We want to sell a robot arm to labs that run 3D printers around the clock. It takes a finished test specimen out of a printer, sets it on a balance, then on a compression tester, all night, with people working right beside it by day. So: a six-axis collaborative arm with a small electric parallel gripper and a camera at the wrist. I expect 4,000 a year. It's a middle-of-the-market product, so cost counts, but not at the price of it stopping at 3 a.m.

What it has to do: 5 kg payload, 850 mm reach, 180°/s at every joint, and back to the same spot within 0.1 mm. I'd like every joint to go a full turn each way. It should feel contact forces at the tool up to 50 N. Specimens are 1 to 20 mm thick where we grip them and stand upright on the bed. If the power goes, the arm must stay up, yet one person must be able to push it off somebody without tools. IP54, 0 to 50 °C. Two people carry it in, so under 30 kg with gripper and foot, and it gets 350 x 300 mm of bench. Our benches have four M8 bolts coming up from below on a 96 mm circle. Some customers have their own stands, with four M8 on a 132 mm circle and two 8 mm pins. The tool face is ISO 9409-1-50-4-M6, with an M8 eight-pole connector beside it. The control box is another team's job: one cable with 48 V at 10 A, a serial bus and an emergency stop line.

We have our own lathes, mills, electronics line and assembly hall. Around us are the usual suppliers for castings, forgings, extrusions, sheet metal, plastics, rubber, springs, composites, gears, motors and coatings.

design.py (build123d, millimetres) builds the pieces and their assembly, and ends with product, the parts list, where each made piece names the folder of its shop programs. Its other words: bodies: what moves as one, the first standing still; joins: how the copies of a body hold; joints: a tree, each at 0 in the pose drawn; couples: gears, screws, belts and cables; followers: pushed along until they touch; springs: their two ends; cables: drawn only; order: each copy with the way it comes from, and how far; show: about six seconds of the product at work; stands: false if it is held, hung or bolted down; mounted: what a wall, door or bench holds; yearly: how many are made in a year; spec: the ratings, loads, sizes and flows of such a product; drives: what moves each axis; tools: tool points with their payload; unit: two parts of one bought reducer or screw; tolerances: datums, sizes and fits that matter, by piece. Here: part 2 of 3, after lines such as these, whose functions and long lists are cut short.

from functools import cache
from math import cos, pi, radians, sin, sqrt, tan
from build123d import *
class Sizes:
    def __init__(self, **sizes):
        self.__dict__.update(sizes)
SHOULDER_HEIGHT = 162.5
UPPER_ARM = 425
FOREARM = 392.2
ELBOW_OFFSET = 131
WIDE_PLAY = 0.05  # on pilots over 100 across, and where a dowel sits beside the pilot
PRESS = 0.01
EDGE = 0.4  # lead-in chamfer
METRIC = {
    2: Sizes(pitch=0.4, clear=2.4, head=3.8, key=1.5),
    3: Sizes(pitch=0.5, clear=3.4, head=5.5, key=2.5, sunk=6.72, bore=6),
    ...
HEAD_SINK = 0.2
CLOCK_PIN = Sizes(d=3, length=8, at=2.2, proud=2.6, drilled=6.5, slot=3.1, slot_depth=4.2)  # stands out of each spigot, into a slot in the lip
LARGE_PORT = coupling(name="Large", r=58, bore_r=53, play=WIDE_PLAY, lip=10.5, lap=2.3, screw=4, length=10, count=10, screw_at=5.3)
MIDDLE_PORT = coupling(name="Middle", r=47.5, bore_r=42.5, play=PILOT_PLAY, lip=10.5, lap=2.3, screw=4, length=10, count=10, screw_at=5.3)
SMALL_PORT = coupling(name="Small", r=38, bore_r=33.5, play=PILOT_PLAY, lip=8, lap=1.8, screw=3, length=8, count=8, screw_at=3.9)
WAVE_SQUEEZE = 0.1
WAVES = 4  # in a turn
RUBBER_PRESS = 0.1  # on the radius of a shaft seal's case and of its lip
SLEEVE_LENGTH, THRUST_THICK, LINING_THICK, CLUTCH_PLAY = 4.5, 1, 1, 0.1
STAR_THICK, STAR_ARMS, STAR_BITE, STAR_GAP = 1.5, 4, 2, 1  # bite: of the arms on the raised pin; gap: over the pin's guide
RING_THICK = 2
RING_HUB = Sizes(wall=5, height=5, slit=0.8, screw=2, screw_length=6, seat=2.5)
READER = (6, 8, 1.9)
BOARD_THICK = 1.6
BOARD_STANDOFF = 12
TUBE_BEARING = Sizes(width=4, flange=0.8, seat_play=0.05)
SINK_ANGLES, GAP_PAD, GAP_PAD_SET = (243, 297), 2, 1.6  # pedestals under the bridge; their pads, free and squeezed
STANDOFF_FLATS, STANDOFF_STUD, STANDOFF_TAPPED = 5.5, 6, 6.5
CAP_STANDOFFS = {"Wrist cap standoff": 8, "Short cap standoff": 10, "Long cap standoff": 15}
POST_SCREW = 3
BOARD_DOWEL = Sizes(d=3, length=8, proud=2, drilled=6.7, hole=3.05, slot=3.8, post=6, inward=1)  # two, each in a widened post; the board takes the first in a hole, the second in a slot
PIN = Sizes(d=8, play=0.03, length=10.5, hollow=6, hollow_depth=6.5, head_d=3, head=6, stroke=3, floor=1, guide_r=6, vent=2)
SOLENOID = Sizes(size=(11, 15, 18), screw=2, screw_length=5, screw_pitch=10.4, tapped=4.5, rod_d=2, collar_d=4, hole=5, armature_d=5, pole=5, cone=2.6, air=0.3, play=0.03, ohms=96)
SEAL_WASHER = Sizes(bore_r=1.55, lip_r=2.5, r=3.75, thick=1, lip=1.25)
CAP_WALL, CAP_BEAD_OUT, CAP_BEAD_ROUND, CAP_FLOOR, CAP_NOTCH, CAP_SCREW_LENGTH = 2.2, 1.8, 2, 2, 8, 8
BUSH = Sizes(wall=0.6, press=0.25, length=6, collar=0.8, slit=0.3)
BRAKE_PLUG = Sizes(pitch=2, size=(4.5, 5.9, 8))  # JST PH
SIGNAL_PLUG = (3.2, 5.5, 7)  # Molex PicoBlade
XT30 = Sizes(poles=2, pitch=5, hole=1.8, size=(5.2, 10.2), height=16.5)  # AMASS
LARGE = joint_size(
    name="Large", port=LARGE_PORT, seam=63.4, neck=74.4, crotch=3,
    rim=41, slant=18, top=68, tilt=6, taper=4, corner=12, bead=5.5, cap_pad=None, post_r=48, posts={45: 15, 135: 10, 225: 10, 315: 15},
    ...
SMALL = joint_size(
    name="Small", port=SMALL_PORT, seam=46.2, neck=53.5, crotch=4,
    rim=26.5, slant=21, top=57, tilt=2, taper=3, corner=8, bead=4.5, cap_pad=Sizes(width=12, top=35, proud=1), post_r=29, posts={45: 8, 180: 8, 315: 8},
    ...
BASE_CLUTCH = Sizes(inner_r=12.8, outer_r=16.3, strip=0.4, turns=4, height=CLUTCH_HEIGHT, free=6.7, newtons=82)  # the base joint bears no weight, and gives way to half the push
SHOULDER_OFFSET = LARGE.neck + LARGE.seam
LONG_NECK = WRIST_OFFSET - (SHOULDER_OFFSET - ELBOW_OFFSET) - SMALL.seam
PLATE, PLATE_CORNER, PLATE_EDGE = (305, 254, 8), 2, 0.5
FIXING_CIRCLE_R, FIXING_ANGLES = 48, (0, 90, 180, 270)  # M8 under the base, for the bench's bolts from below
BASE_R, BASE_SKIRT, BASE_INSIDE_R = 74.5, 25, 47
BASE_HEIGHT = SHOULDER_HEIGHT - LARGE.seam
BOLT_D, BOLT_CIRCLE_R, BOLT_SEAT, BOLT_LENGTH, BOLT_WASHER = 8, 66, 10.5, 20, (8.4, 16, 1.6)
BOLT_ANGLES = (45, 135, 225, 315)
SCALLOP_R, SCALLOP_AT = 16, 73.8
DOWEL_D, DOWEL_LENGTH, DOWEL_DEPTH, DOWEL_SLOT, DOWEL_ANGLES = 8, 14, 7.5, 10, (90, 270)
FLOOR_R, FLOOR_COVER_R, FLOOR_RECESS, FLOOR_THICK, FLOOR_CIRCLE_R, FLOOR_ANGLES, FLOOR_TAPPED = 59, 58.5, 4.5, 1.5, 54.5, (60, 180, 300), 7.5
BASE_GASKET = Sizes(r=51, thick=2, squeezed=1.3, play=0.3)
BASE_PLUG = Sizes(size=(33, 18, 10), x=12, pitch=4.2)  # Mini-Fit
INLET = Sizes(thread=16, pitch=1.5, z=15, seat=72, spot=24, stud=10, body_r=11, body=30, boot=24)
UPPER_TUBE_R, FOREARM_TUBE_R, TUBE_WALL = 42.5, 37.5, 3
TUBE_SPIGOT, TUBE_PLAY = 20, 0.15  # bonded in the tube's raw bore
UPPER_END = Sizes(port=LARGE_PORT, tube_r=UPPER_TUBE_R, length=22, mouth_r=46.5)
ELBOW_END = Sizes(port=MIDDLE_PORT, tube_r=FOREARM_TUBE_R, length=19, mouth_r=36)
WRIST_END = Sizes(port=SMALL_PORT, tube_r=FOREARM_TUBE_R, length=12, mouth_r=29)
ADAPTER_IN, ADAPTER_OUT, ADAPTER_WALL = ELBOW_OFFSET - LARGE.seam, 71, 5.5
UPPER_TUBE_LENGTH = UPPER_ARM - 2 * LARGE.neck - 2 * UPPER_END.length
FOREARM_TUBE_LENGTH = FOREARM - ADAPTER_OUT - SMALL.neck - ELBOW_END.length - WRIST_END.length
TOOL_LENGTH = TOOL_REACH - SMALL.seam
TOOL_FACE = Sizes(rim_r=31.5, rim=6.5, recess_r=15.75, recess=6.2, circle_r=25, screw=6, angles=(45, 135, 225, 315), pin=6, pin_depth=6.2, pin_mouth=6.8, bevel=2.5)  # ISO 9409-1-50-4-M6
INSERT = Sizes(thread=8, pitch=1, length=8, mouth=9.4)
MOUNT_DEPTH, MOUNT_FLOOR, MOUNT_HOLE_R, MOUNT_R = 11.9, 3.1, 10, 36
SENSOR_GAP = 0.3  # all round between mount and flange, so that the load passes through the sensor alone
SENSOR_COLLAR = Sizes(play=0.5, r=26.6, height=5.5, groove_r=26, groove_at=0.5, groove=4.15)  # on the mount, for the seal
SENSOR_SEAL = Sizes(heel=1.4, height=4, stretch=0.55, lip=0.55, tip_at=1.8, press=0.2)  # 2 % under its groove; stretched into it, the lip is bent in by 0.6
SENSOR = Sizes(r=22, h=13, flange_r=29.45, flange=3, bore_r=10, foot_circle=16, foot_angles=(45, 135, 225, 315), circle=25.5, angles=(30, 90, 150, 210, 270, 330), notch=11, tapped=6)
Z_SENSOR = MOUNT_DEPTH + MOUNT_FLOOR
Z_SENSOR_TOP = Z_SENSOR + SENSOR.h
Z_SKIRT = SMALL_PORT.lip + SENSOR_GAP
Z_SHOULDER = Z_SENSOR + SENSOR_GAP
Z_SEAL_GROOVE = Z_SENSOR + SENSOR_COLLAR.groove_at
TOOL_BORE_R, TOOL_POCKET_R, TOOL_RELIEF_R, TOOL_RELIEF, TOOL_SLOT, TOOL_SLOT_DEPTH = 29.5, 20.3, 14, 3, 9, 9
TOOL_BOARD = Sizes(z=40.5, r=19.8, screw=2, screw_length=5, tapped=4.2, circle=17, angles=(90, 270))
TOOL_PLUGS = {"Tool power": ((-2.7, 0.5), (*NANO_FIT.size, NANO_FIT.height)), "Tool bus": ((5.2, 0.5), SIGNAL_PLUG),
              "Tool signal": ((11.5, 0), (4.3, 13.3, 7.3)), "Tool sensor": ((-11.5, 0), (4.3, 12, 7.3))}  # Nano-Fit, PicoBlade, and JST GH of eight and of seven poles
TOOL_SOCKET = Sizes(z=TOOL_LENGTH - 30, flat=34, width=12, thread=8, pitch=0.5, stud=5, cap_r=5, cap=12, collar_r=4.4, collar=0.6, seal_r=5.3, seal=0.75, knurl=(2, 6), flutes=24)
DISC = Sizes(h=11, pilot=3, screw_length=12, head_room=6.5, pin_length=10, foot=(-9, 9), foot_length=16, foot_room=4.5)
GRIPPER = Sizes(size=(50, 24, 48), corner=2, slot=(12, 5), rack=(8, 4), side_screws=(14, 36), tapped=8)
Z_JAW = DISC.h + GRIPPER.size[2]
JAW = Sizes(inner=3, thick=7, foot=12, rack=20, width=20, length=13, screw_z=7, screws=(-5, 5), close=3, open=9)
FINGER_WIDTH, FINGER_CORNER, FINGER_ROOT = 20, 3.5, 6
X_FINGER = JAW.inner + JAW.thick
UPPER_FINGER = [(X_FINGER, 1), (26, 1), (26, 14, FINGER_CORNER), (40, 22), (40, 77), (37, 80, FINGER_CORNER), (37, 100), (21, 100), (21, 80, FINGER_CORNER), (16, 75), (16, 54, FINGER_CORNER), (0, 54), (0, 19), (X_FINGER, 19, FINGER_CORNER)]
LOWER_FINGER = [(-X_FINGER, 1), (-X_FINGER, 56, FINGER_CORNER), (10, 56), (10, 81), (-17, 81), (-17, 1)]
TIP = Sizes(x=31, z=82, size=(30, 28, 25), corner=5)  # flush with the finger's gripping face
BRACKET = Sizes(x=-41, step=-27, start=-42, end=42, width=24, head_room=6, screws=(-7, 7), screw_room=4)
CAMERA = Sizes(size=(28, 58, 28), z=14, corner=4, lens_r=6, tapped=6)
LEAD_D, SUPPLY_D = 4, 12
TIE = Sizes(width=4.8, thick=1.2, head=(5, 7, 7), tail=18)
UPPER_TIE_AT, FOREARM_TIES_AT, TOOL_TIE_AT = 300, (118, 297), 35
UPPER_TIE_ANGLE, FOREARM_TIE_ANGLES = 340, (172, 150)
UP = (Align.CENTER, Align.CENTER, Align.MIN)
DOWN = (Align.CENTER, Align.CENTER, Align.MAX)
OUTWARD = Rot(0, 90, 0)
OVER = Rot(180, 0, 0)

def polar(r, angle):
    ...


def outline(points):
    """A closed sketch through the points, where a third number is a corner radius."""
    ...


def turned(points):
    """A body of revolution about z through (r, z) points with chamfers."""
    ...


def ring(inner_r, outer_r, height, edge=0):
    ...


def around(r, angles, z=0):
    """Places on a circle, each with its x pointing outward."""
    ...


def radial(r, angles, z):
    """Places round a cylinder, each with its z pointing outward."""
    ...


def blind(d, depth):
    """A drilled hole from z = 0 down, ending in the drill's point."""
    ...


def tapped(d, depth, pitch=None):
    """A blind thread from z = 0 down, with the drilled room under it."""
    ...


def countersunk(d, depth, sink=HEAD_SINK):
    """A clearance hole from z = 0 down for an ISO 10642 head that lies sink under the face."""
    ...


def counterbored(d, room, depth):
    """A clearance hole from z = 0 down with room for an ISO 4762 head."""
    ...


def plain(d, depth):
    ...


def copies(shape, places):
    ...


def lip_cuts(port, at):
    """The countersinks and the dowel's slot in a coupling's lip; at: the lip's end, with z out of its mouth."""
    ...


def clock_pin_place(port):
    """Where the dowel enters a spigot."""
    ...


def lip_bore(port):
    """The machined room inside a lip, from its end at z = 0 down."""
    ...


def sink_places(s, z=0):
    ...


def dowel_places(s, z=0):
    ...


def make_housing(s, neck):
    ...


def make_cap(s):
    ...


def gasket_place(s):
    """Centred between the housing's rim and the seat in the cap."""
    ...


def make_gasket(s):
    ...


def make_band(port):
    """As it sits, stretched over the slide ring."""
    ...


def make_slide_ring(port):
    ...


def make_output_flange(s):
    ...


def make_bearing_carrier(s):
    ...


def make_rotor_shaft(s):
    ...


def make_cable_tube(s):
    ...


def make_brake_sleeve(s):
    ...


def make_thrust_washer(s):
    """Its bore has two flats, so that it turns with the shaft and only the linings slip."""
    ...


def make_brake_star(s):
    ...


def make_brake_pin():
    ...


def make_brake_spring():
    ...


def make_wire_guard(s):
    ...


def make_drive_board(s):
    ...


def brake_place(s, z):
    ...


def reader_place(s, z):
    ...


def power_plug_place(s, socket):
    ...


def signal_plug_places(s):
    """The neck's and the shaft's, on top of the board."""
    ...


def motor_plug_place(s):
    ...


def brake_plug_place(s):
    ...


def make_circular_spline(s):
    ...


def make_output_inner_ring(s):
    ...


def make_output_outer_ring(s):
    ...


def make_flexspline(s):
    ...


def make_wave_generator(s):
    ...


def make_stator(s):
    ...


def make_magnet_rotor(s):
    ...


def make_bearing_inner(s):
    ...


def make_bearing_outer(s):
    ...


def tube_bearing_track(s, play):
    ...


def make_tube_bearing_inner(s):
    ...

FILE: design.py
@cache
def make_tube_bearing_outer(s):
    b, top = s.tube_bearing, TUBE_BEARING.width
    with BuildPart() as outer:
        add(turned([*tube_bearing_track(s, 0.03), (b.flange_r, top), (b.flange_r, top - TUBE_BEARING.flange), (b.r, top - TUBE_BEARING.flange), (b.r, 0, 0.2)]))
    return outer.part


@cache
def make_shaft_seal(shaft_r, wall, height):
    r = shaft_r + wall + RUBBER_PRESS
    with BuildPart() as seal:
        add(turned([(shaft_r + 0.6, 0), (r, 0, 0.3), (r, height, 0.3), (r - 0.9, height), (r - 0.9, 1), (shaft_r + 1.2, 1), (shaft_r + 1, height - 0.5), (shaft_r + 0.3, height - 0.5), (shaft_r - RUBBER_PRESS, height - 1.1)]))
    return seal.part


@cache
def make_wave_spring(w):
    overlap = w.strip / 4
    pitch = (w.height + 2 * WAVE_SQUEEZE - overlap) / w.turns
    rise = pitch + overlap - w.strip
    wave = lambda r, z: Edge.make_spline([(*polar(r, a), z + rise * sin(radians(WAVES * a / 2)) ** 2) for a in range(0, 360, 15)], periodic=True)
    with BuildPart() as spring:
        for k in range(w.turns):
            inner_r, outer_r = w.inner_r + 0.1 * (k % 2), w.outer_r - 0.1 * (k % 2)
            edges = [wave(inner_r, 0), wave(outer_r, 0), wave(outer_r, w.strip), wave(inner_r, w.strip)]
            turn = Solid(Shell([Face.make_surface_from_curves(a, b) for a, b in zip(edges, edges[1:] + edges[:1])])).fix()
            add(Pos(0, 0, k * pitch - WAVE_SQUEEZE) * Rot(0, 0, k * 180 / WAVES) * turn)
    return spring.part


@cache
def make_friction_washer(s):
    with BuildPart() as washer:
        add(ring(s.shaft_r + CLUTCH_PLAY, s.lining_r, LINING_THICK))
    return washer.part


@cache
def make_gap_pad(s):
    with BuildPart() as pad:
        Box(*s.sink, GAP_PAD)
    return pad.part


@cache
def make_circlip(s):
    with BuildPart() as clip:
        with BuildSketch():
            Circle(s.shaft_r + 2.4)
            with Locations(around(s.shaft_r + 1.8, [80, 100])):
                Circle(1.7)
                Circle(0.7, mode=Mode.SUBTRACT)
            Circle(s.groove_r, mode=Mode.SUBTRACT)
            Rectangle(1.5, 2 * s.shaft_r, align=(Align.CENTER, Align.MIN), mode=Mode.SUBTRACT)
        extrude(amount=s.clip_h)
    return clip.part


@cache
def make_motor_encoder(s):
    with BuildPart() as disc:
        add(ring(s.tail_r, s.encoder_r, RING_THICK, 0.3))
    return disc.part


@cache
def make_output_encoder(s):
    """Its hub is slit, and half cut free of the disc, so that one screw clamps it round the thin cable tube, on a feeler gauge over its reader."""
    h, bore_r, hub_r, top = RING_HUB, s.journal_r, s.journal_r + RING_HUB.wall, RING_THICK + RING_HUB.height
    with BuildPart() as disc:
        add(turned([(bore_r, 0, 0.3), (s.encoder_r, 0), (s.encoder_r, RING_THICK), (hub_r, RING_THICK), (hub_r, top), (bore_r, top)]))
        with Locations(Rot(0, 0, s.hub_screw_angle) * Pos(0, 0, RING_THICK)):
            Box(h.slit, hub_r + 1, h.height, align=(Align.CENTER, Align.MAX, Align.MIN), mode=Mode.SUBTRACT)
            Box(2 * hub_r + 2, hub_r + 1, h.slit, align=(Align.CENTER, Align.MAX, Align.MIN), mode=Mode.SUBTRACT)
        with Locations(hub_screw_place(s)):
            Cylinder(METRIC[h.screw].head / 2 + 0.2, hub_r, align=UP, mode=Mode.SUBTRACT)
            Cylinder(METRIC[h.screw].clear / 2, h.seat, align=DOWN, mode=Mode.SUBTRACT)
            Cylinder(h.screw / 2, hub_r, align=DOWN, mode=Mode.SUBTRACT)
    return disc.part


@cache
def make_cable_bush(s):
    """Keeps the twisting harness off the edge at each end of the cable tube. It is slit, and is opened over the leads once their plugs are through; the tube's bore shuts it. z = 0 is the collar's seat."""
    r, bore_r, collar_r = s.way_r + BUSH.press, s.way_r - BUSH.wall, s.journal_r + 0.8
    with BuildPart() as bush:
        add(turned([(bore_r, -BUSH.length), (r, -BUSH.length, 0.3), (r, 0), (collar_r, 0), (collar_r, BUSH.collar, 0.2), (bore_r, BUSH.collar, 0.5)]))
        Box(collar_r + 1, BUSH.slit, 4 * BUSH.length, align=(Align.MIN, Align.CENTER, Align.CENTER), mode=Mode.SUBTRACT)
    return bush.part


@cache
def make_encoder_reader():
    with BuildPart() as reader:
        Box(*READER, align=UP)
    return reader.part


@cache
def make_plug(size):
    """A header with its keyed, latched plug in it."""
    depth, width, height = size
    with BuildPart() as plug:
        Box(depth, width, height * 0.6, align=UP)
        Box(depth * 0.75, width - 0.8, height, align=UP)
        with Locations((depth * 0.4, 0, height * 0.5)):
            Box(depth * 0.2, width / 3, height * 0.45, align=UP)
    return plug.part


def make_power_plug(plug):
    return make_plug((*plug.size, plug.height))


def solenoid_screw_places():
    return [Pos(0, side * SOLENOID.screw_pitch / 2, 0) for side in (-1, 1)]


def solenoid_pole(play, air):
    """The 60 degree cone of the pole, or of the armature that it draws down."""
    return [(SOLENOID.rod_d / 2 + play, SOLENOID.pole + air), (SOLENOID.armature_d / 2 + play, SOLENOID.pole + SOLENOID.cone + air)]


@cache
def make_solenoid():
    depth, width, height = SOLENOID.size
    with BuildPart() as frame:
        Box(depth, width, height, align=UP)
        with Locations((0, 0, SOLENOID.tapped + 1)):
            Box(depth, width - 3, height - SOLENOID.tapped - 2.5, align=UP, mode=Mode.SUBTRACT)
        Cylinder(depth / 2 - 0.3, height, align=UP)
        add(turned([(0, 0), (SOLENOID.rod_d / 2 + SOLENOID.play, 0), *solenoid_pole(SOLENOID.play, 0), (SOLENOID.armature_d / 2 + SOLENOID.play, height), (0, height)]), mode=Mode.SUBTRACT)
        add(copies(plain(SOLENOID.screw, SOLENOID.tapped), [place * OVER for place in solenoid_screw_places()]), mode=Mode.SUBTRACT)
    return frame.part


@cache
def make_plunger():
    """Drawn pulled in: its head lies on the frame, which leaves air at the pole so that it can't stick, and its foot holds the brake pin down. z = 0 is the frame's underside."""
    rod, collar, armature, height = SOLENOID.rod_d / 2, SOLENOID.collar_d / 2, SOLENOID.armature_d / 2, SOLENOID.size[2]
    foot = LARGE.z_guide + PIN.head - LARGE.z_parts
    with BuildPart() as plunger:
        add(turned([(0, foot), (collar, foot, 0.3), (collar, -PIN.stroke), (rod, -PIN.stroke), *solenoid_pole(0, SOLENOID.air),
                    (armature, height), (armature + 1, height), (armature + 1, height + 1.5, 0.3), (0, height + 1.5)]))
    return plunger.part


# ================================================================ standard parts
def shank(d, length):
    return [(0, -length), (d / 2, -length, 0.1 * d)]


def with_socket(body, flats, top, depth):
    with BuildPart() as screw:
        add(body)
        with BuildSketch(Plane.XY.offset(top)):
            RegularPolygon(flats / 2, 6, major_radius=False)
        extrude(amount=-depth, mode=Mode.SUBTRACT)
    return screw.part


@cache
def make_cap_screw(d, length):  # ISO 4762
    head = METRIC[d].head / 2
    return with_socket(turned([*shank(d, length), (d / 2, 0), (head, 0), (head, d, 0.1 * d), (0, d)]), METRIC[d].key, d, 0.55 * d)


@cache
def make_sunk_screw(d, length):  # ISO 10642
    head = METRIC[d].sunk / 2
    return with_socket(turned([*shank(d, length), (d / 2, d / 2 - head), (head, 0), (0, 0)]), METRIC[d].key - 0.5, 0, 0.44 * d)


@cache
def make_button_screw(length):  # ISO 7380 M3
    return with_socket(turned([*shank(3, length), (1.5, 0), (2.85, 0), (2.85, 0.25), (2.6, 0.66), (1.9, 1.3), (1.2, 1.65), (0, 1.65)]), 2, 1.65, 1.1)


@cache
def make_sealing_washer():  # the steel ring of an M3 bonded seal
    with BuildPart() as washer:
        add(ring(SEAL_WASHER.lip_r, SEAL_WASHER.r, SEAL_WASHER.thick))
    return washer.part


@cache
def make_sealing_lip():  # its rubber lip, which also keeps it on the screw
    with BuildPart() as lip:
        add(Pos(0, 0, (SEAL_WASHER.thick - SEAL_WASHER.lip) / 2) * ring(SEAL_WASHER.bore_r, SEAL_WASHER.lip_r, SEAL_WASHER.lip))
    return lip.part


@cache
def make_standoff(length):
    with BuildPart() as standoff:
        with BuildSketch():
            RegularPolygon(STANDOFF_FLATS / 2, 6, major_radius=False, rotation=30)
        extrude(amount=length)
        add(turned([*shank(POST_SCREW, STANDOFF_STUD), (POST_SCREW / 2, 0), (0, 0)]))
        add(Pos(0, 0, length) * plain(POST_SCREW, STANDOFF_TAPPED), mode=Mode.SUBTRACT)
    return standoff.part


@cache
def make_dowel(d, length):  # ISO 2338
    with BuildPart() as dowel:
        add(turned([(0, 0), (d / 2, 0, d / 10), (d / 2, length, d / 10), (0, length)]))
    return dowel.part


def make_base_washer():  # ISO 7089 M8
    bore, outside, thick = BOLT_WASHER
    with BuildPart() as washer:
        add(ring(bore / 2, outside / 2, thick))
    return washer.part


# ================================================================ plate and base
def plate_threads(z=0):
    return around(BOLT_CIRCLE_R, BOLT_ANGLES, z) + around(FIXING_CIRCLE_R, FIXING_ANGLES, z)


def make_mounting_plate():
    with BuildPart() as plate:
        with BuildSketch():
            RectangleRounded(*PLATE[:2], PLATE_CORNER)
        extrude(amount=PLATE[2])
        chamfer(plate.edges().filter_by(Plane.XY), PLATE_EDGE)
        with Locations(plate_threads()):
            Hole(BOLT_D / 2)
        with Locations(around(BOLT_CIRCLE_R, DOWEL_ANGLES)):
            Hole(DOWEL_D / 2 - PRESS)
    return plate.part


def base_section():
    port, top, seat = LARGE_PORT, BASE_HEIGHT, FLOOR_RECESS + BASE_GASKET.squeezed
    return [(BASE_INSIDE_R, seat), (BASE_GASKET.r, seat), (BASE_GASKET.r, FLOOR_RECESS), (FLOOR_R, FLOOR_RECESS), (FLOOR_R, 0, EDGE), (BASE_R, 0, 0.8), (BASE_R, BASE_SKIRT), (port.skin_r, top - port.lip), (port.lip_r, top - port.lip), (port.lip_r, top),
            (port.bore_r, top, EDGE), (port.bore_r, top - port.lip - 0.5), (BASE_INSIDE_R, top - port.lip - 4)]


def make_base():
    with BuildPart() as base:
        add(turned(base_section()))
        with Locations(around(SCALLOP_AT, BOLT_ANGLES, BOLT_SEAT)):
            Cylinder(SCALLOP_R, BASE_HEIGHT, align=UP, mode=Mode.SUBTRACT)
        with Locations(around(BOLT_CIRCLE_R, BOLT_ANGLES)):
            Hole(METRIC[BOLT_D].clear / 2)
        with BuildSketch():
            with Locations((0, BOLT_CIRCLE_R)):
                Circle(DOWEL_D / 2 + PRESS)
            with Locations((0, -BOLT_CIRCLE_R)):
                SlotOverall(DOWEL_SLOT, DOWEL_D + 0.05, rotation=90)
        extrude(amount=DOWEL_DEPTH, mode=Mode.SUBTRACT)
        with Locations(Pos(INLET.seat, 0, INLET.z) * OUTWARD):
            Cylinder(INLET.spot / 2, 5, align=UP, mode=Mode.SUBTRACT)
            Cylinder(INLET.thread / 2, INLET.seat - BASE_INSIDE_R + 2, align=DOWN, mode=Mode.SUBTRACT)
        add(copies(tapped(3, FLOOR_TAPPED), [place * OVER for place in around(FLOOR_CIRCLE_R, FLOOR_ANGLES, FLOOR_RECESS)]), mode=Mode.SUBTRACT)
        add(lip_cuts(LARGE_PORT, Pos(0, 0, BASE_HEIGHT)), mode=Mode.SUBTRACT)
    return base.part


def make_base_cover():
    with BuildPart() as cover:
        Cylinder(FLOOR_COVER_R, FLOOR_THICK, align=UP)
        with Locations(around(FLOOR_CIRCLE_R, FLOOR_ANGLES)):
            Hole(METRIC[3].clear / 2)
    return cover.part


def make_base_gasket():
    with BuildPart() as gasket:
        add(ring(BASE_INSIDE_R, BASE_GASKET.r - BASE_GASKET.play, BASE_GASKET.thick))
    return gasket.part


def make_base_plug():
    """A receptacle with its keyed, latched plug in it."""
    length, width, height = BASE_PLUG.size
    with BuildPart() as plug:
        Box(length, width, height * 0.7, align=UP)
        Box(length / 3, width / 4, height, align=UP)
    return plug.part


def make_base_connector():
    c = INLET
    with BuildPart() as connector:
        add(turned([*shank(c.thread, c.stud), (c.thread / 2, 0), (c.body_r - 1.5, 0), (c.body_r - 1.5, 6), (c.body_r + 1, 6, 1), (c.body_r + 1, 18, 1), (c.body_r, 18), (c.body_r, c.body, 2),
                    (c.body_r - 3, c.body), (c.body_r - 4, c.body + c.boot), (0, c.body + c.boot)]))
        with BuildSketch():
            RegularPolygon(c.body_r, 6)
        extrude(amount=5)
    return connector.part


# ================================================================ tubes and elbow
def tube_end_section(e):
    """z = 0 seats on the lip; the spigot lies below, the flare and the tube's spigot above."""
    port, socket_r, top = e.port, e.tube_r - TUBE_WALL - TUBE_PLAY, e.length + TUBE_SPIGOT
    spigot_r, bore_r = port.spigot_r, min(socket_r - 2.5, e.mouth_r)
    flare = [(port.skin_r, port.track + 1.2)] if port.skin_r > e.tube_r else []
    funnel = [(bore_r, e.length - 3), (e.mouth_r, 3)] if e.mouth_r > bore_r else []
    return [(e.mouth_r, -port.lip, EDGE), (spigot_r, -port.lip, 0.5), (spigot_r, 0), (port.lip_r, 0), (port.lip_r, port.track), (port.skin_r, port.track), *flare,
            (e.tube_r, e.length), (socket_r, e.length), (socket_r, top, 0.6), (bore_r, top, EDGE), *funnel]


@cache
def make_tube_end(e):
    port = e.port
    with BuildPart() as end:
        add(turned(tube_end_section(e)))
        add(copies(plain(port.screw, port.bore_r - e.mouth_r + 1), radial(port.bore_r, port.angles, -port.screw_at)), mode=Mode.SUBTRACT)
        add(clock_pin_place(port) * plain(CLOCK_PIN.d - 2 * PRESS, port.bore_r - e.mouth_r + 1), mode=Mode.SUBTRACT)
    return end.part


def make_tube(r, length):
    with BuildPart() as tube:
        Cylinder(r, length, align=UP)
        Hole(r - TUBE_WALL)
    return tube.part


def elbow_bend(inset):
    """The adapter's quarter bend, from the elbow's axis (along x) to the forearm's (along z), inset from its skin."""
    start, end, wide, narrow = ADAPTER_IN - LARGE_PORT.lip, ADAPTER_OUT - MIDDLE_PORT.lip, LARGE_PORT.skin_r, MIDDLE_PORT.skin_r
    sections = []
    for k in range(9):
        f, a = k / 8, k * pi / 16
        throat, back = (Vector(-start + (start + side * narrow) * sin(a), 0, end - (end + side * wide) * cos(a)) for side in (-1, 1))
        across = (throat - back).normalized()
        plane = Plane((throat + back) / 2, x_dir=across, z_dir=Vector(0, 1, 0).cross(across))
        half, width = (throat - back).length / 2 - inset, wide + (narrow - wide) * f * f * (3 - 2 * f) - inset
        points = [plane.from_local_coords((half * cos(n * pi / 18), width * sin(n * pi / 18), 0)) for n in range(36)]
        sections.append(Wire([Edge.make_spline(points, periodic=True, parameters=list(range(37)))]))
    return Solid.make_loft(sections)


ADAPTER_LIPS = ((LARGE_PORT, Pos(-ADAPTER_IN, 0, 0) * Rot(0, -90, 0)), (MIDDLE_PORT, Pos(0, 0, ADAPTER_OUT)))


def make_elbow_adapter():
    with BuildPart() as adapter:
        add(elbow_bend(0))
        add(elbow_bend(ADAPTER_WALL), mode=Mode.SUBTRACT)
        for port, at in ADAPTER_LIPS:
            with Locations(at):
                Cylinder(port.lip_r, port.lip, align=DOWN)
            add(at * lip_bore(port), mode=Mode.SUBTRACT)
            add(lip_cuts(port, at), mode=Mode.SUBTRACT)
    return adapter.part


# ================================================================ tool end
def mount_section():
    port, c, inner_r, top = SMALL_PORT, SENSOR_COLLAR, SENSOR.r + SENSOR_COLLAR.play, Z_SENSOR + SENSOR_COLLAR.height
    return [(MOUNT_HOLE_R, MOUNT_DEPTH), (port.bore_r, MOUNT_DEPTH), (port.bore_r, 0, EDGE), (port.lip_r, 0), (port.lip_r, port.lip), (MOUNT_R, port.lip), (MOUNT_R, Z_SENSOR, EDGE),
            (c.r, Z_SENSOR), (c.r, top, EDGE), (inner_r, top, EDGE), (inner_r, Z_SENSOR), (MOUNT_HOLE_R, Z_SENSOR, EDGE)]


def make_sensor_mount():
    with BuildPart() as mount:
        add(turned(mount_section()))
        add(Pos(0, 0, Z_SEAL_GROOVE) * ring(SENSOR_COLLAR.groove_r, MOUNT_R, SENSOR_COLLAR.groove), mode=Mode.SUBTRACT)
        add(lip_cuts(SMALL_PORT, OVER), mode=Mode.SUBTRACT)
        add(copies(countersunk(4, MOUNT_FLOOR + 1, 0), [place * OVER for place in around(SENSOR.foot_circle, SENSOR.foot_angles, MOUNT_DEPTH)]), mode=Mode.SUBTRACT)
    return mount.part


def sensor_seal_section():
    """A heel in the mount's groove, and a thin lip that leans toward the weather and lies on the tool flange's bore; drawn free.
    Nothing is squeezed along the sensor's axis: the lip presses with under 1 N all round, and can drag with no more."""
    s, bore_r = SENSOR_SEAL, SENSOR_COLLAR.groove_r - SENSOR_SEAL.stretch
    root, tip = Vector(bore_r + s.heel, s.height), Vector(TOOL_BORE_R + s.press, s.tip_at)
    slope = (tip - root).normalized()
    under = tip + Vector(slope.Y, -slope.X) * s.lip
    return [(bore_r, 0), (root.X, 0), (root.X, s.height - s.lip / slope.X), (under.X, under.Y), (tip.X, tip.Y), (root.X, root.Y), (bore_r, s.height)]


def make_sensor_seal():
    with BuildPart() as seal:
        add(turned(sensor_seal_section()))
    return seal.part


def tool_sections():
    """The tool flange's outside with the room for the sensor, as one outline."""
    f, r, top = TOOL_FACE, SMALL_PORT.skin_r, TOOL_LENGTH
    return [(0, TOOL_BOARD.z + TOOL_RELIEF), (TOOL_RELIEF_R, TOOL_BOARD.z + TOOL_RELIEF), (TOOL_RELIEF_R, TOOL_BOARD.z), (TOOL_POCKET_R, TOOL_BOARD.z), (TOOL_POCKET_R, Z_SENSOR_TOP), (TOOL_BORE_R, Z_SENSOR_TOP), (TOOL_BORE_R, Z_SHOULDER, 0.6),
            (MOUNT_R + SENSOR_GAP, Z_SHOULDER), (MOUNT_R + SENSOR_GAP, Z_SKIRT, 0.3), (r, Z_SKIRT), (r, top - f.rim, f.bevel), (f.rim_r, top - f.rim), (f.rim_r, top, 0.6), (f.recess_r, top, 0.6), (f.recess_r, top - f.recess), (0, top - f.recess)]


def make_tool_flange():
    f = TOOL_FACE
    with BuildPart() as flange:
        add(turned(tool_sections()))
        add(copies(tapped(INSERT.thread, INSERT.length + 1.5, INSERT.pitch), around(f.circle_r, f.angles, TOOL_LENGTH)), mode=Mode.SUBTRACT)
        add(Pos(f.circle_r, 0, TOOL_LENGTH) * blind(f.pin, f.pin_depth + 0.6), mode=Mode.SUBTRACT)
        for mouth, angles in ((INSERT.mouth, f.angles), (f.pin_mouth, [0])):
            with Locations(around(f.circle_r, angles, TOOL_LENGTH)):
                Cone(0, mouth / 2, mouth / 2, align=DOWN, mode=Mode.SUBTRACT)
        add(copies(tapped(3, SENSOR.tapped), [place * OVER for place in around(SENSOR.circle, SENSOR.angles, Z_SENSOR_TOP)]), mode=Mode.SUBTRACT)
        add(copies(tapped(TOOL_BOARD.screw, TOOL_BOARD.tapped), [place * OVER for place in around(TOOL_BOARD.circle, TOOL_BOARD.angles, TOOL_BOARD.z)]), mode=Mode.SUBTRACT)
        with BuildSketch(Plane.XY.offset(Z_SENSOR_TOP)):  # the way for the connector's wires
            with Locations((TOOL_BORE_R - 0.5, 0)):
                SlotOverall(TOOL_BORE_R - TOOL_RELIEF_R, TOOL_SLOT, align=(Align.MAX, Align.CENTER))
        extrude(amount=TOOL_SLOT_DEPTH, mode=Mode.SUBTRACT)
        with Locations(Pos(TOOL_SOCKET.flat, 0, TOOL_SOCKET.z) * OUTWARD):
            Box(TOOL_SOCKET.width, 2 * SMALL.r, 10, align=UP, mode=Mode.SUBTRACT)
            Cylinder(TOOL_SOCKET.thread / 2, TOOL_SOCKET.flat - TOOL_BORE_R + 1, align=DOWN, mode=Mode.SUBTRACT)
    return flange.part


def make_thread_insert():
    with BuildPart() as insert:
        bore_r, r = TOOL_FACE.screw / 2, INSERT.thread / 2
        add(turned([(bore_r, -INSERT.length, 0.3), (r, -INSERT.length, 0.3), (r, 0, 0.2), (bore_r, 0, 0.5)]))
    return insert.part


def make_force_sensor():
    with BuildPart() as sensor:
        add(turned([(SENSOR.bore_r, 0), (SENSOR.r, 0, 0.5), (SENSOR.r, SENSOR.h - SENSOR.flange), (SENSOR.flange_r, SENSOR.h - SENSOR.flange), (SENSOR.flange_r, SENSOR.h, 0.5), (SENSOR.bore_r, SENSOR.h)]))
        with Locations((SENSOR.r + 0.1, 0, SENSOR.h)):
            Box(SENSOR.r, SENSOR.notch, SENSOR.flange, align=(Align.MIN, Align.CENTER, Align.MAX), mode=Mode.SUBTRACT)
        with Locations(around(SENSOR.circle, SENSOR.angles)):
            Hole(METRIC[3].clear / 2)
        add(copies(plain(4, 9), around(SENSOR.foot_circle, SENSOR.foot_angles, 9)), mode=Mode.SUBTRACT)
    return sensor.part


def make_tool_board():
    with BuildPart() as board:
        Cylinder(TOOL_BOARD.r, BOARD_THICK, align=UP)
        with Locations(around(TOOL_BOARD.circle, TOOL_BOARD.angles)):
            Hole(1.1)
    return board.part


def make_tool_connector():
    c = TOOL_SOCKET
    with BuildPart() as connector:
        start, end = c.knurl
        add(turned([*shank(c.thread, c.stud), (c.thread / 2, 0), (c.collar_r, 0), (c.collar_r, c.collar), (c.cap_r, c.collar), (c.cap_r, end, 0.3), (c.cap_r - 0.5, end), (c.cap_r - 0.5, c.cap, 1.5), (0, c.cap)]))
        with BuildSketch(Plane.XY.offset(start)):  # the cap's knurl
            with PolarLocations(c.cap_r + 0.1, c.flutes):
                Rectangle(0.6, 0.6, rotation=45)
        extrude(amount=end - start, mode=Mode.SUBTRACT)
    return connector.part


def make_tool_connector_seal():
    c = TOOL_SOCKET
    with BuildPart() as seal:
        add(Pos(0, 0, (c.collar - c.seal) / 2) * ring(c.collar_r, c.seal_r, c.seal))
    return seal.part


# ================================================================ gripper and camera
def disc_section():
    pilot_r = TOOL_FACE.recess_r - WIDE_PLAY
    return [(0, -DISC.pilot), (pilot_r, -DISC.pilot, 0.5), (pilot_r, 0), (TOOL_FACE.rim_r, 0, EDGE), (TOOL_FACE.rim_r, DISC.h, 1), (0, DISC.h)]


def make_gripper_adapter():
    f = TOOL_FACE
    with BuildPart() as disc:
        add(turned(disc_section()))
        add(copies(counterbored(f.screw, DISC.head_room, DISC.h), around(f.circle_r, f.angles, DISC.h)), mode=Mode.SUBTRACT)
        add(copies(counterbored(4, DISC.foot_room, DISC.h + DISC.pilot), [Pos(x, 0, -DISC.pilot) * OVER for x in DISC.foot]), mode=Mode.SUBTRACT)
        add(Pos(f.circle_r, 0, 0) * OVER * blind(f.pin - 2 * PRESS, DISC.pin_length / 2 + 1.6), mode=Mode.SUBTRACT)
    return disc.part


def make_gripper_body():
    length, _, height = GRIPPER.size
    with BuildPart() as body:
        Box(*GRIPPER.size, align=UP)
        fillet(body.edges().filter_by(Axis.Z), GRIPPER.corner)
        with Locations((0, 0, height)):  # the jaws' T-shaped guide
            Box(length, GRIPPER.slot[0] - 4, GRIPPER.slot[1], align=DOWN, mode=Mode.SUBTRACT)
            Box(length - 4, GRIPPER.rack[0], GRIPPER.slot[1] + GRIPPER.rack[1], align=DOWN, mode=Mode.SUBTRACT)
        with Locations((0, 0, height - 2)):
            Box(length, GRIPPER.slot[0], GRIPPER.slot[1] - 2, align=DOWN, mode=Mode.SUBTRACT)
        add(copies(plain(4, GRIPPER.tapped), [Pos(x, 0, 0) * OVER for x in DISC.foot] + [Pos(-length / 2, 0, z) * Rot(0, -90, 0) for z in GRIPPER.side_screws]), mode=Mode.SUBTRACT)
    return body.part


def make_gripper_jaw():
    play = 0.04
    with BuildPart() as jaw:
        with Locations((JAW.inner, 0, play)):
            Box(JAW.thick, JAW.width, JAW.length, align=(Align.MIN, Align.CENTER, Align.MIN))
            Box(JAW.foot, GRIPPER.slot[0] - 4 - 2 * play, GRIPPER.slot[1] - 1, align=(Align.MIN, Align.CENTER, Align.MAX))
        with Locations((JAW.inner, 0, -2 - play)):
            Box(JAW.foot, GRIPPER.slot[0] - 2 * play, GRIPPER.slot[1] - 2 - 2 * play, align=(Align.MIN, Align.CENTER, Align.MAX))
        with Locations((X_FINGER, 0.5, 0.5 - GRIPPER.slot[1])):  # its rack runs beside the other jaw's
            Box(JAW.thick, GRIPPER.rack[0] / 2 - 1, 1, align=(Align.MAX, Align.MIN, Align.MAX))
        with Locations((X_FINGER, 0.5, -0.5 - GRIPPER.slot[1])):
            Box(JAW.rack, GRIPPER.rack[0] / 2 - 1, GRIPPER.rack[1] - 1, align=(Align.MAX, Align.MIN, Align.MAX))
        add(copies(plain(3, JAW.thick), finger_screw_places(X_FINGER)), mode=Mode.SUBTRACT)
    return jaw.part


def finger_screw_places(x):
    return [Pos(x, y, JAW.screw_z) * Rot(0, 90 if x > 0 else -90, 0) for y in JAW.screws]


def make_upper_finger():
    back = UPPER_FINGER[1][0]
    with BuildPart() as finger:
        extrude(Plane.XZ * outline(UPPER_FINGER), FINGER_WIDTH / 2, both=True)
        add(copies(counterbored(3, back - X_FINGER - FINGER_ROOT, back - X_FINGER), finger_screw_places(back)), mode=Mode.SUBTRACT)
    return finger.part


def make_lower_finger():
    back = LOWER_FINGER[-1][0]
    with BuildPart() as finger:
        extrude(Plane.XZ * outline(LOWER_FINGER), FINGER_WIDTH / 2, both=True)
        add(copies(countersunk(3, -back - X_FINGER), finger_screw_places(back)), mode=Mode.SUBTRACT)
    return finger.part


def tip_pocket():
    (right, end), (left, _) = UPPER_FINGER[6:8]
    return Pos((left + right) / 2 - TIP.x, 0, 0) * Box(right - left, FINGER_WIDTH, end - TIP.z, align=UP)


def tip_outside():
    with BuildPart(mode=Mode.PRIVATE) as tip:
        Box(*TIP.size, align=UP)
        fillet(tip.edges().filter_by(Axis.Z) + tip.faces().sort_by(Axis.Z)[-1].edges(), TIP.corner)
    return tip.part


def make_fingertip():
    pocket = tip_pocket()
    with BuildPart() as tip:
        add(tip_outside())
        add(pocket, mode=Mode.SUBTRACT)
    return tip.part


def bracket_outline():
    seat = -GRIPPER.size[0] / 2
    return [(BRACKET.x, BRACKET.start), (seat, BRACKET.start), (seat, -4), (BRACKET.step, 0), (BRACKET.step, BRACKET.end), (BRACKET.x, BRACKET.end)]


def bracket_screw_places(x):
    return [Pos(x, 0, z - GRIPPER.size[2]) * Rot(0, -90, 0) for z in GRIPPER.side_screws]


def camera_screw_places(x):
    return [Pos(x, y, CAMERA.z) * OUTWARD for y in BRACKET.screws]


def make_camera_bracket():
    with BuildPart() as bracket:
        extrude(Plane.XZ * outline(bracket_outline()), BRACKET.width / 2, both=True)
        add(copies(counterbored(4, BRACKET.head_room, 20), bracket_screw_places(BRACKET.x)), mode=Mode.SUBTRACT)
        add(copies(counterbored(3, BRACKET.screw_room, 20), camera_screw_places(BRACKET.step)), mode=Mode.SUBTRACT)
    return bracket.part


def make_camera():
    """x = 0 is the face that lies on the bracket; it looks along z."""
    tall, wide, deep = CAMERA.size
    with BuildPart() as camera:
        with BuildSketch(Plane.XY.offset(CAMERA.z - deep / 2)):
            RectangleRounded(tall, wide, CAMERA.corner, align=(Align.MAX, Align.CENTER))
        extrude(amount=deep)
        with BuildSketch(Plane.XY.offset(CAMERA.z + deep / 2)):
            with Locations((-tall / 2, 0)):
                RectangleRounded(tall - 5, wide - 8, CAMERA.corner - 2)
                Circle(CAMERA.lens_r, mode=Mode.SUBTRACT)
        extrude(amount=-1, mode=Mode.SUBTRACT)
        add(copies(plain(3, CAMERA.tapped + 1), camera_screw_places(0)), mode=Mode.SUBTRACT)
    return camera.part


def make_camera_face():
    tall, wide, _ = CAMERA.size
    with BuildPart() as face:
        with BuildSketch():
            RectangleRounded(tall - 5, wide - 8, CAMERA.corner - 2)
            Circle(CAMERA.lens_r, mode=Mode.SUBTRACT)
        extrude(amount=1)
    return face.part


@cache
def make_cable_tie(r, tail=0):
    """Round a tube of radius r and the two leads that lie on it at +x."""
    def loop(more):
        reach, side = r + LEAD_D + 0.3 + more, LEAD_D + 0.6 + more / 2
        with BuildSketch(mode=Mode.PRIVATE) as sketch:
            Circle(r + more)
            Polygon(polar(r + more - 0.02, -30), (reach, -side), (reach, side), polar(r + more - 0.02, 30), align=None)
        return sketch.sketch
    with BuildPart() as tie:
        extrude(loop(TIE.thick), TIE.width / 2, both=True)
        with Locations(around(r, [150])):
            Box(*TIE.head, align=(Align.MIN, Align.CENTER, Align.CENTER))
            Box(TIE.head[0] + 1 + tail, TIE.thick, TIE.width, align=(Align.MIN, Align.CENTER, Align.CENTER))
        extrude(loop(0), TIE.head[2], both=True, mode=Mode.SUBTRACT)
    return tie.part

# ================================================================ where the joints and links stand
def neck_frame(at, neck):
    """The end of a housing's neck, with z out of its mouth."""
    return at * Pos(neck, 0, 0) * OUTWARD


HALF_TURN = Rot(0, 0, 180)
BASE_AT = Pos(0, 0, PLATE[2])
AXIS_1 = BASE_AT * Pos(0, 0, SHOULDER_HEIGHT) * HALF_TURN
AXIS_2 = neck_frame(AXIS_1, SHOULDER_OFFSET) * HALF_TURN
AXIS_3 = AXIS_2 * Pos(UPPER_ARM, 0, 0) * HALF_TURN
AXIS_4 = AXIS_3 * Pos(-FOREARM, 0, -ELBOW_OFFSET) * OVER
AXIS_5 = AXIS_4 * Pos(0, 0, -SMALL.seam - LONG_NECK) * OUTWARD * HALF_TURN
AXIS_6 = AXIS_5 * Pos(0, 0, -SMALL.seam - SMALL.neck) * OUTWARD * HALF_TURN
ELBOW_AT = Pos((AXIS_3 * Pos(0, 0, -ELBOW_OFFSET)).position)
TOOL_AT = AXIS_6 * Pos(0, 0, -SMALL.seam) * Rot(0, 180, 0)
TOOL_BOARD_AT = TOOL_AT * Pos(0, 0, TOOL_BOARD.z) * OVER
FACE_AT = TOOL_AT * Pos(0, 0, TOOL_LENGTH)
JAWS_AT = FACE_AT * Pos(0, 0, Z_JAW)
CAMERA_AT = JAWS_AT * Pos(BRACKET.x, 0, 0)

# case: the link that carries the housing; output: the link on its flange
JOINTS = [
    Sizes(name="base", size=LARGE, at=AXIS_1, neck=LARGE.neck, housing="Large housing-1", case="shoulder link", output="foot"),
    Sizes(name="shoulder", size=LARGE, at=AXIS_2, neck=LARGE.neck, housing="Large housing-2", case="upper arm", output="shoulder link"),
    Sizes(name="elbow", size=LARGE, at=AXIS_3, neck=LARGE.neck, housing="Large housing-3", case="upper arm", output="forearm"),
    Sizes(name="wrist 1", size=SMALL, at=AXIS_4, neck=SMALL.neck, housing="Small housing-1", case="forearm", output="wrist 1 link"),
    Sizes(name="wrist 2", size=SMALL, at=AXIS_5, neck=LONG_NECK, housing="Long-necked housing-1", case="wrist 1 link", output="wrist 2 link"),
    Sizes(name="wrist 3", size=SMALL, at=AXIS_6, neck=SMALL.neck, housing="Small housing-2", case="wrist 2 link", output="tool end"),
]
BASE, SHOULDER, ELBOW, WRIST_1, WRIST_2, WRIST_3 = JOINTS
LINKS = ["foot", "shoulder link", "upper arm", "forearm", "wrist 1 link", "wrist 2 link", "tool end"]

# from the base out; at: the lip's end, with z out of its mouth
COUPLINGS = [
    Sizes(port=LARGE_PORT, at=BASE_AT * Pos(0, 0, BASE_HEIGHT), link="foot"),
    Sizes(port=LARGE_PORT, at=neck_frame(AXIS_1, LARGE.neck), link="shoulder link"),
    Sizes(port=LARGE_PORT, at=neck_frame(AXIS_2, LARGE.neck), link="upper arm"),
    Sizes(port=LARGE_PORT, at=neck_frame(AXIS_3, LARGE.neck), link="upper arm"),
    Sizes(port=LARGE_PORT, at=ELBOW_AT * ADAPTER_LIPS[0][1], link="forearm"),
    Sizes(port=MIDDLE_PORT, at=ELBOW_AT * ADAPTER_LIPS[1][1], link="forearm"),
    Sizes(port=SMALL_PORT, at=neck_frame(AXIS_4, SMALL.neck), link="forearm"),
    Sizes(port=SMALL_PORT, at=neck_frame(AXIS_5, LONG_NECK), link="wrist 1 link"),
    Sizes(port=SMALL_PORT, at=neck_frame(AXIS_6, SMALL.neck), link="wrist 2 link"),
    Sizes(port=SMALL_PORT, at=TOOL_AT * OVER, link="tool end"),
]
OUTPUT_COUPLING = dict(zip(JOINTS, (COUPLINGS[k] for k in (0, 1, 4, 7, 8, 9))))
TUBE_END_COUPLING = dict(zip(("Upper tube end-1", "Upper tube end-2", "Forearm elbow end-1", "Forearm wrist end-1"), (COUPLINGS[k] for k in (2, 3, 5, 6))))
UPPER_TIE = Pos(AXIS_2.position) * Pos(0, 0, UPPER_TIE_AT) * Rot(0, 0, UPPER_TIE_ANGLE)
FOREARM_TIES = [ELBOW_AT * Pos(0, 0, z) * Rot(0, 0, angle) for z, angle in zip(FOREARM_TIES_AT, FOREARM_TIE_ANGLES)]
TOOL_TIE = TOOL_AT * Pos(0, 0, TOOL_TIE_AT) * Rot(0, 0, 130)


def fitted(s, shape, *places):
    """Copies of a shape in each joint of one size; a place is a level or a location in the joint's frame."""
    return [j.at * (place if isinstance(place, Location) else Pos(0, 0, place)) * shape for j in JOINTS if j.size is s for place in places]


def in_all(shape, places):
    """Copies of a shape in all six joints; places gives the locations for a size."""
    return [j.at * place * shape for j in JOINTS for place in places(j.size)]


def coupled(port, shape, places):
    return [c.at * place * shape for c in COUPLINGS if c.port is port for place in places]


def coupling_screw_places(port):
    return radial(port.lip_r - HEAD_SINK, port.angles, -port.screw_at)


def upturned(places):
    return [place * OVER for place in places]


def cap_standoff_copies(name):
    length = CAP_STANDOFFS[name]
    return in_all(make_standoff(length), lambda s: around(s.post_r, [angle for angle in s.posts if s.posts[angle] == length], s.z_standoff))


def cap_screw_places(s, rise=0):
    return [around(s.post_r, [angle], s.z_standoff + length + CAP_FLOOR + rise)[0] for angle, length in s.posts.items()]


def hub_screw_place(s):
    """The seat of the clamp screw in the output encoder's hub; z = 0 is the disc's underside."""
    h = RING_HUB
    return Rot(0, 0, s.hub_screw_angle) * Pos(h.seat, -s.journal_r - h.wall / 2, RING_THICK + (h.height + h.slit) / 2) * OUTWARD


if __name__ == "__main__":
    L, S = LARGE, SMALL
    assembly = Compound(children=[
        Location() * make_mounting_plate(),  # Mounting plate-1
        *copies(make_dowel(DOWEL_D, DOWEL_LENGTH), around(BOLT_CIRCLE_R, DOWEL_ANGLES, PLATE[2] - DOWEL_LENGTH / 2)),  # Base dowel
        BASE_AT * make_base(),  # Base-1
        *copies(make_base_washer(), around(BOLT_CIRCLE_R, BOLT_ANGLES, PLATE[2] + BOLT_SEAT)),  # Base washer
        *copies(make_cap_screw(BOLT_D, BOLT_LENGTH), around(BOLT_CIRCLE_R, BOLT_ANGLES, PLATE[2] + BOLT_SEAT + BOLT_WASHER[2])),  # Base bolt
        BASE_AT * Pos(0, 0, FLOOR_RECESS - FLOOR_THICK) * make_base_cover(),  # Base cover-1
        BASE_AT * Pos(0, 0, FLOOR_RECESS + (BASE_GASKET.squeezed - BASE_GASKET.thick) / 2) * make_base_gasket(),  # Base gasket-1
        BASE_AT * Pos(BASE_PLUG.x, 0, FLOOR_RECESS) * make_base_plug(),  # Base plug-1
        *copies(make_button_screw(8), upturned(around(FLOOR_CIRCLE_R, FLOOR_ANGLES, PLATE[2] + FLOOR_RECESS - FLOOR_THICK))),  # Base cover screw
        BASE_AT * Pos(INLET.seat, 0, INLET.z) * OUTWARD * make_base_connector(),  # Base connector-1

        *fitted(L, make_housing(L, L.neck), 0),  # Large housing
        *fitted(L, make_stator(L), L.z_stator),  # Large motor stator
        *fitted(L, make_magnet_rotor(L), L.z_stator - 1),  # Large motor rotor
        *fitted(L, make_rotor_shaft(L), L.z_shelf),  # Large rotor shaft
        *fitted(L, make_bearing_inner(L), L.z_front, L.z_rear),  # Large rotor bearing inner ring
        *fitted(L, make_bearing_outer(L), L.z_front, L.z_rear),  # Large rotor bearing outer ring
        *fitted(L, make_wave_spring(L.preload), L.z_preload),  # Large preload spring
        *fitted(L, make_bearing_carrier(L), L.z_shelf),  # Large bearing carrier
        *fitted(L, make_shaft_seal(L.shaft_r, L.seal_wall, L.seal_h), Pos(0, 0, L.z_motor_seal) * OVER),  # Large motor seal
        *fitted(L, make_wave_generator(L), L.z_gear),  # Large wave generator
        *fitted(L, make_flexspline(L), L.z_gear),  # Large flexspline
        *fitted(L, make_circular_spline(L), L.z_gear),  # Large circular spline
        *fitted(L, make_output_outer_ring(L), L.z_ring),  # Large output bearing outer ring
        *fitted(L, make_output_inner_ring(L), L.z_ring),  # Large output bearing inner ring
        *fitted(L, make_cap_screw(4, L.gear_screw), *upturned(around(L.gear_circle, L.gear_angles, L.z_ring))),  # Large gear screw
        *[OUTPUT_COUPLING[j].at * make_output_flange(L) for j in JOINTS if j.size is L],  # Large output flange
        *fitted(L, make_cap_screw(4, L.output_screw), *upturned(around(L.output_circle, L.output_angles, L.z_gear - L.port.lip + L.head_room))),  # Large output screw
        *fitted(L, make_shaft_seal(L.track_r, L.nose_seal_r - L.track_r, L.seal_h), L.z_nose_seal),  # Large nose seal
        *fitted(L, make_cable_tube(L), L.z_tube),  # Large cable tube
        *fitted(L, make_cable_bush(L), Pos(0, 0, L.z_boss) * OVER, L.z_tube + L.tube_length),  # Large cable bush
        *fitted(L, make_brake_sleeve(L), L.z_sleeve),  # Large brake sleeve
        *fitted(L, make_thrust_washer(L), *(z - THRUST_THICK for z in (L.z_wave, L.z_lining, L.z_clip))),  # Large thrust washer
        *fitted(L, make_friction_washer(L), L.z_lining, L.z_star + STAR_THICK),  # Large friction washer
        *fitted(L, make_brake_star(L), L.z_star),  # Large brake star
        *[j.at * Pos(0, 0, L.z_wave) * make_wave_spring(L.clutch) for j in (SHOULDER, ELBOW)],  # Large clutch spring
        BASE.at * Pos(0, 0, L.z_wave) * make_wave_spring(BASE_CLUTCH),  # Base clutch spring-1
        *fitted(L, make_circlip(L), L.z_clip),  # Large circlip
        *fitted(L, make_motor_encoder(L), L.z_encoder),  # Large motor encoder ring
        *fitted(L, make_output_encoder(L), L.z_output_encoder),  # Large output encoder ring
        *fitted(L, make_drive_board(L), L.z_board),  # Large drive board
        *fitted(L, make_gap_pad(L), *sink_places(L, L.z_board - GAP_PAD_SET / 2)),  # Large gap pad
        *fitted(L, make_power_plug(XT30), *(power_plug_place(L, socket) for socket in L.sockets)),  # Large power plug
        *fitted(L, make_plug((*L.motor_plug.size, L.plug_h)), motor_plug_place(L)),  # Large motor plug
        *fitted(L, make_wire_guard(L), L.z_guard),  # Large wire guard
        *fitted(L, make_tube_bearing_inner(L), L.z_tube_bearing),  # Large tube bearing inner ring
        *fitted(L, make_tube_bearing_outer(L), L.z_tube_bearing),  # Large tube bearing outer ring
        *fitted(L, make_gasket(L), gasket_place(L)),  # Large cap gasket
        *fitted(L, make_cap(L), 0),  # Large cap

        *[j.at * make_housing(S, S.neck) for j in (WRIST_1, WRIST_3)],  # Small housing
        WRIST_2.at * make_housing(S, LONG_NECK),  # Long-necked housing-1
        *fitted(S, make_stator(S), S.z_stator),  # Small motor stator
        *fitted(S, make_magnet_rotor(S), S.z_stator - 1),  # Small motor rotor
        *fitted(S, make_rotor_shaft(S), S.z_shelf),  # Small rotor shaft
        *fitted(S, make_bearing_inner(S), S.z_front, S.z_rear),  # Small rotor bearing inner ring
        *fitted(S, make_bearing_outer(S), S.z_front, S.z_rear),  # Small rotor bearing outer ring
        *fitted(S, make_wave_spring(S.preload), S.z_preload),  # Small preload spring
        *fitted(S, make_bearing_carrier(S), S.z_shelf),  # Small bearing carrier
        *fitted(S, make_shaft_seal(S.shaft_r, S.seal_wall, S.seal_h), Pos(0, 0, S.z_motor_seal) * OVER),  # Small motor seal
        *fitted(S, make_wave_generator(S), S.z_gear),  # Small wave generator
        *fitted(S, make_flexspline(S), S.z_gear),  # Small flexspline
        *fitted(S, make_circular_spline(S), S.z_gear),  # Small circular spline
        *fitted(S, make_output_outer_ring(S), S.z_ring),  # Small output bearing outer ring
        *fitted(S, make_output_inner_ring(S), S.z_ring),  # Small output bearing inner ring
        *fitted(S, make_cap_screw(3, S.gear_screw), *upturned(around(S.gear_circle, S.gear_angles, S.z_ring))),  # Small gear screw
        *[OUTPUT_COUPLING[j].at * make_output_flange(S) for j in JOINTS if j.size is S],  # Small output flange
        *fitted(S, make_cap_screw(3, S.output_screw), *upturned(around(S.output_circle, S.output_angles, S.z_gear - S.port.lip + S.head_room))),  # Small output screw
        *fitted(S, make_shaft_seal(S.track_r, S.nose_seal_r - S.track_r, S.seal_h), S.z_nose_seal),  # Small nose seal
        *fitted(S, make_cable_tube(S), S.z_tube),  # Small cable tube
        *fitted(S, make_cable_bush(S), Pos(0, 0, S.z_boss) * OVER, S.z_tube + S.tube_length),  # Small cable bush
        *fitted(S, make_brake_sleeve(S), S.z_sleeve),  # Small brake sleeve
        *fitted(S, make_thrust_washer(S), *(z - THRUST_THICK for z in (S.z_wave, S.z_lining, S.z_clip))),  # Small thrust washer
        *fitted(S, make_friction_washer(S), S.z_lining, S.z_star + STAR_THICK),  # Small friction washer
        *fitted(S, make_brake_star(S), S.z_star),  # Small brake star
        *fitted(S, make_wave_spring(S.clutch), S.z_wave),  # Small clutch spring
        *fitted(S, make_circlip(S), S.z_clip),  # Small circlip
        *fitted(S, make_motor_encoder(S), S.z_encoder),  # Small motor encoder ring
        *fitted(S, make_output_encoder(S), S.z_output_encoder),  # Small output encoder ring
        *fitted(S, make_drive_board(S), S.z_board),  # Small drive board
        *fitted(S, make_gap_pad(S), *sink_places(S, S.z_board - GAP_PAD_SET / 2)),  # Small gap pad
        *fitted(S, make_power_plug(S.neck_plug), power_plug_place(S, S.neck_socket)),  # Small power plug
        *fitted(S, make_power_plug(S.shaft_plug), power_plug_place(S, S.shaft_socket)),  # Small onward plug
        *fitted(S, make_plug((*S.motor_plug.size, S.plug_h)), motor_plug_place(S)),  # Small motor plug
        *fitted(S, make_wire_guard(S), S.z_guard),  # Small wire guard
        *fitted(S, make_tube_bearing_inner(S), S.z_tube_bearing),  # Small tube bearing inner ring
        *fitted(S, make_tube_bearing_outer(S), S.z_tube_bearing),  # Small tube bearing outer ring
        *fitted(S, make_gasket(S), gasket_place(S)),  # Small cap gasket
        *fitted(S, make_cap(S), 0),  # Small cap

        *in_all(make_brake_spring(), lambda s: [brake_place(s, s.z_pin - PIN.floor)]),  # Brake spring
        *in_all(make_brake_pin(), lambda s: [brake_place(s, s.z_pin)]),  # Brake pin
        *in_all(make_solenoid(), lambda s: [brake_place(s, s.z_parts)]),  # Brake solenoid
        *in_all(make_plunger(), lambda s: [brake_place(s, s.z_parts)]),  # Solenoid plunger
        *in_all(make_cap_screw(SOLENOID.screw, SOLENOID.screw_length), lambda s: upturned([brake_place(s, s.z_board) * place for place in solenoid_screw_places()])),  # Solenoid screw
        *in_all(make_plug(BRAKE_PLUG.size), lambda s: [brake_plug_place(s)]),  # Brake plug
        *in_all(make_plug(SIGNAL_PLUG), signal_plug_places),  # Signal plug
        *in_all(make_encoder_reader(), lambda s: [reader_place(s, s.z_board) * OVER, reader_place(s, s.z_parts)]),  # Encoder reader
        *in_all(make_dowel(BOARD_DOWEL.d, BOARD_DOWEL.length), lambda s: dowel_places(s, s.z_board + BOARD_DOWEL.proud - BOARD_DOWEL.length)),  # Board dowel
        *in_all(make_standoff(BOARD_STANDOFF), lambda s: around(s.post_r, s.post_angles, s.z_parts)),  # Board standoff
        *cap_standoff_copies("Wrist cap standoff"),  # Wrist cap standoff
        *cap_standoff_copies("Short cap standoff"),  # Short cap standoff
        *cap_standoff_copies("Long cap standoff"),  # Long cap standoff
        *in_all(make_cap_screw(RING_HUB.screw, RING_HUB.screw_length), lambda s: [Pos(0, 0, s.z_output_encoder) * hub_screw_place(s)]),  # Encoder clamp screw
        *in_all(make_sealing_washer(), cap_screw_places),  # Cap washer
        *in_all(make_sealing_lip(), cap_screw_places),  # Cap washer lip
        *in_all(make_button_screw(CAP_SCREW_LENGTH), lambda s: cap_screw_places(s, SEAL_WASHER.thick)),  # Cap screw

        *copies(make_dowel(CLOCK_PIN.d, CLOCK_PIN.length), [c.at * clock_pin_place(c.port) * Pos(0, 0, CLOCK_PIN.proud - CLOCK_PIN.length) for c in COUPLINGS]),  # Coupling dowel
        *coupled(LARGE_PORT, make_sunk_screw(4, LARGE_PORT.length), coupling_screw_places(LARGE_PORT)),  # Large coupling screw
        *coupled(MIDDLE_PORT, make_sunk_screw(4, MIDDLE_PORT.length), coupling_screw_places(MIDDLE_PORT)),  # Middle coupling screw
        *coupled(SMALL_PORT, make_sunk_screw(3, SMALL_PORT.length), coupling_screw_places(SMALL_PORT)),  # Small coupling screw
        *coupled(LARGE_PORT, make_slide_ring(LARGE_PORT), [Pos(0, 0, -LARGE_PORT.lip)]),  # Large slide ring
        *coupled(MIDDLE_PORT, make_slide_ring(MIDDLE_PORT), [Pos(0, 0, -MIDDLE_PORT.lip)]),  # Middle slide ring
        *coupled(SMALL_PORT, make_slide_ring(SMALL_PORT), [Pos(0, 0, -SMALL_PORT.lip)]),  # Small slide ring
        *coupled(LARGE_PORT, make_band(LARGE_PORT), [Pos(0, 0, -LARGE_PORT.lip)]),  # Large sealing band
        *coupled(MIDDLE_PORT, make_band(MIDDLE_PORT), [Pos(0, 0, -MIDDLE_PORT.lip)]),  # Middle sealing band
        *coupled(SMALL_PORT, make_band(SMALL_PORT), [Pos(0, 0, -SMALL_PORT.lip)]),  # Small sealing band

        *[c.at * make_tube_end(UPPER_END) for c in COUPLINGS[2:4]],  # Upper tube end
        COUPLINGS[2].at * Pos(0, 0, UPPER_END.length) * make_tube(UPPER_TUBE_R, UPPER_TUBE_LENGTH),  # Upper tube-1
        ELBOW_AT * make_elbow_adapter(),  # Elbow adapter-1
        COUPLINGS[5].at * make_tube_end(ELBOW_END),  # Forearm elbow end-1
        COUPLINGS[5].at * Pos(0, 0, ELBOW_END.length) * make_tube(FOREARM_TUBE_R, FOREARM_TUBE_LENGTH),  # Forearm tube-1
        COUPLINGS[6].at * make_tube_end(WRIST_END),  # Forearm wrist end-1

        TOOL_AT * make_sensor_mount(),  # Sensor mount-1
        TOOL_AT * Pos(0, 0, Z_SEAL_GROOVE + (SENSOR_COLLAR.groove - SENSOR_SEAL.height) / 2) * make_sensor_seal(),  # Sensor seal-1
        TOOL_AT * Pos(0, 0, Z_SENSOR) * make_force_sensor(),  # Force sensor-1
        *copies(make_sunk_screw(4, 10), [TOOL_AT * place for place in upturned(around(SENSOR.foot_circle, SENSOR.foot_angles, MOUNT_DEPTH))]),  # Sensor foot screw
        *copies(make_cap_screw(3, 8), [TOOL_AT * place for place in upturned(around(SENSOR.circle, SENSOR.angles, Z_SENSOR_TOP - SENSOR.flange))]),  # Sensor rim screw
        TOOL_AT * make_tool_flange(),  # Tool flange-1
        *copies(make_thread_insert(), [FACE_AT * place for place in around(TOOL_FACE.circle_r, TOOL_FACE.angles)]),  # Thread insert
        TOOL_AT * Pos(TOOL_SOCKET.flat, 0, TOOL_SOCKET.z) * OUTWARD * make_tool_connector(),  # Tool connector-1
        TOOL_AT * Pos(TOOL_SOCKET.flat, 0, TOOL_SOCKET.z) * OUTWARD * make_tool_connector_seal(),  # Tool connector seal-1
        TOOL_BOARD_AT * make_tool_board(),  # Tool board-1
        *copies(make_cap_screw(TOOL_BOARD.screw, TOOL_BOARD.screw_length), [TOOL_BOARD_AT * place for place in around(TOOL_BOARD.circle, TOOL_BOARD.angles, BOARD_THICK)]),  # Tool board screw
        *[TOOL_BOARD_AT * Pos(*at, BOARD_THICK) * make_plug(size) for at, size in [TOOL_PLUGS["Tool power"]]],  # Tool power plug
        *[TOOL_BOARD_AT * Pos(*at, BOARD_THICK) * make_plug(size) for at, size in [TOOL_PLUGS["Tool bus"]]],  # Tool bus plug
        *[TOOL_BOARD_AT * Pos(*at, BOARD_THICK) * make_plug(size) for at, size in [TOOL_PLUGS["Tool signal"]]],  # Tool signal plug
        *[TOOL_BOARD_AT * Pos(*at, BOARD_THICK) * make_plug(size) for at, size in [TOOL_PLUGS["Tool sensor"]]],  # Tool sensor plug

        FACE_AT * make_gripper_adapter(),  # Gripper adapter-1
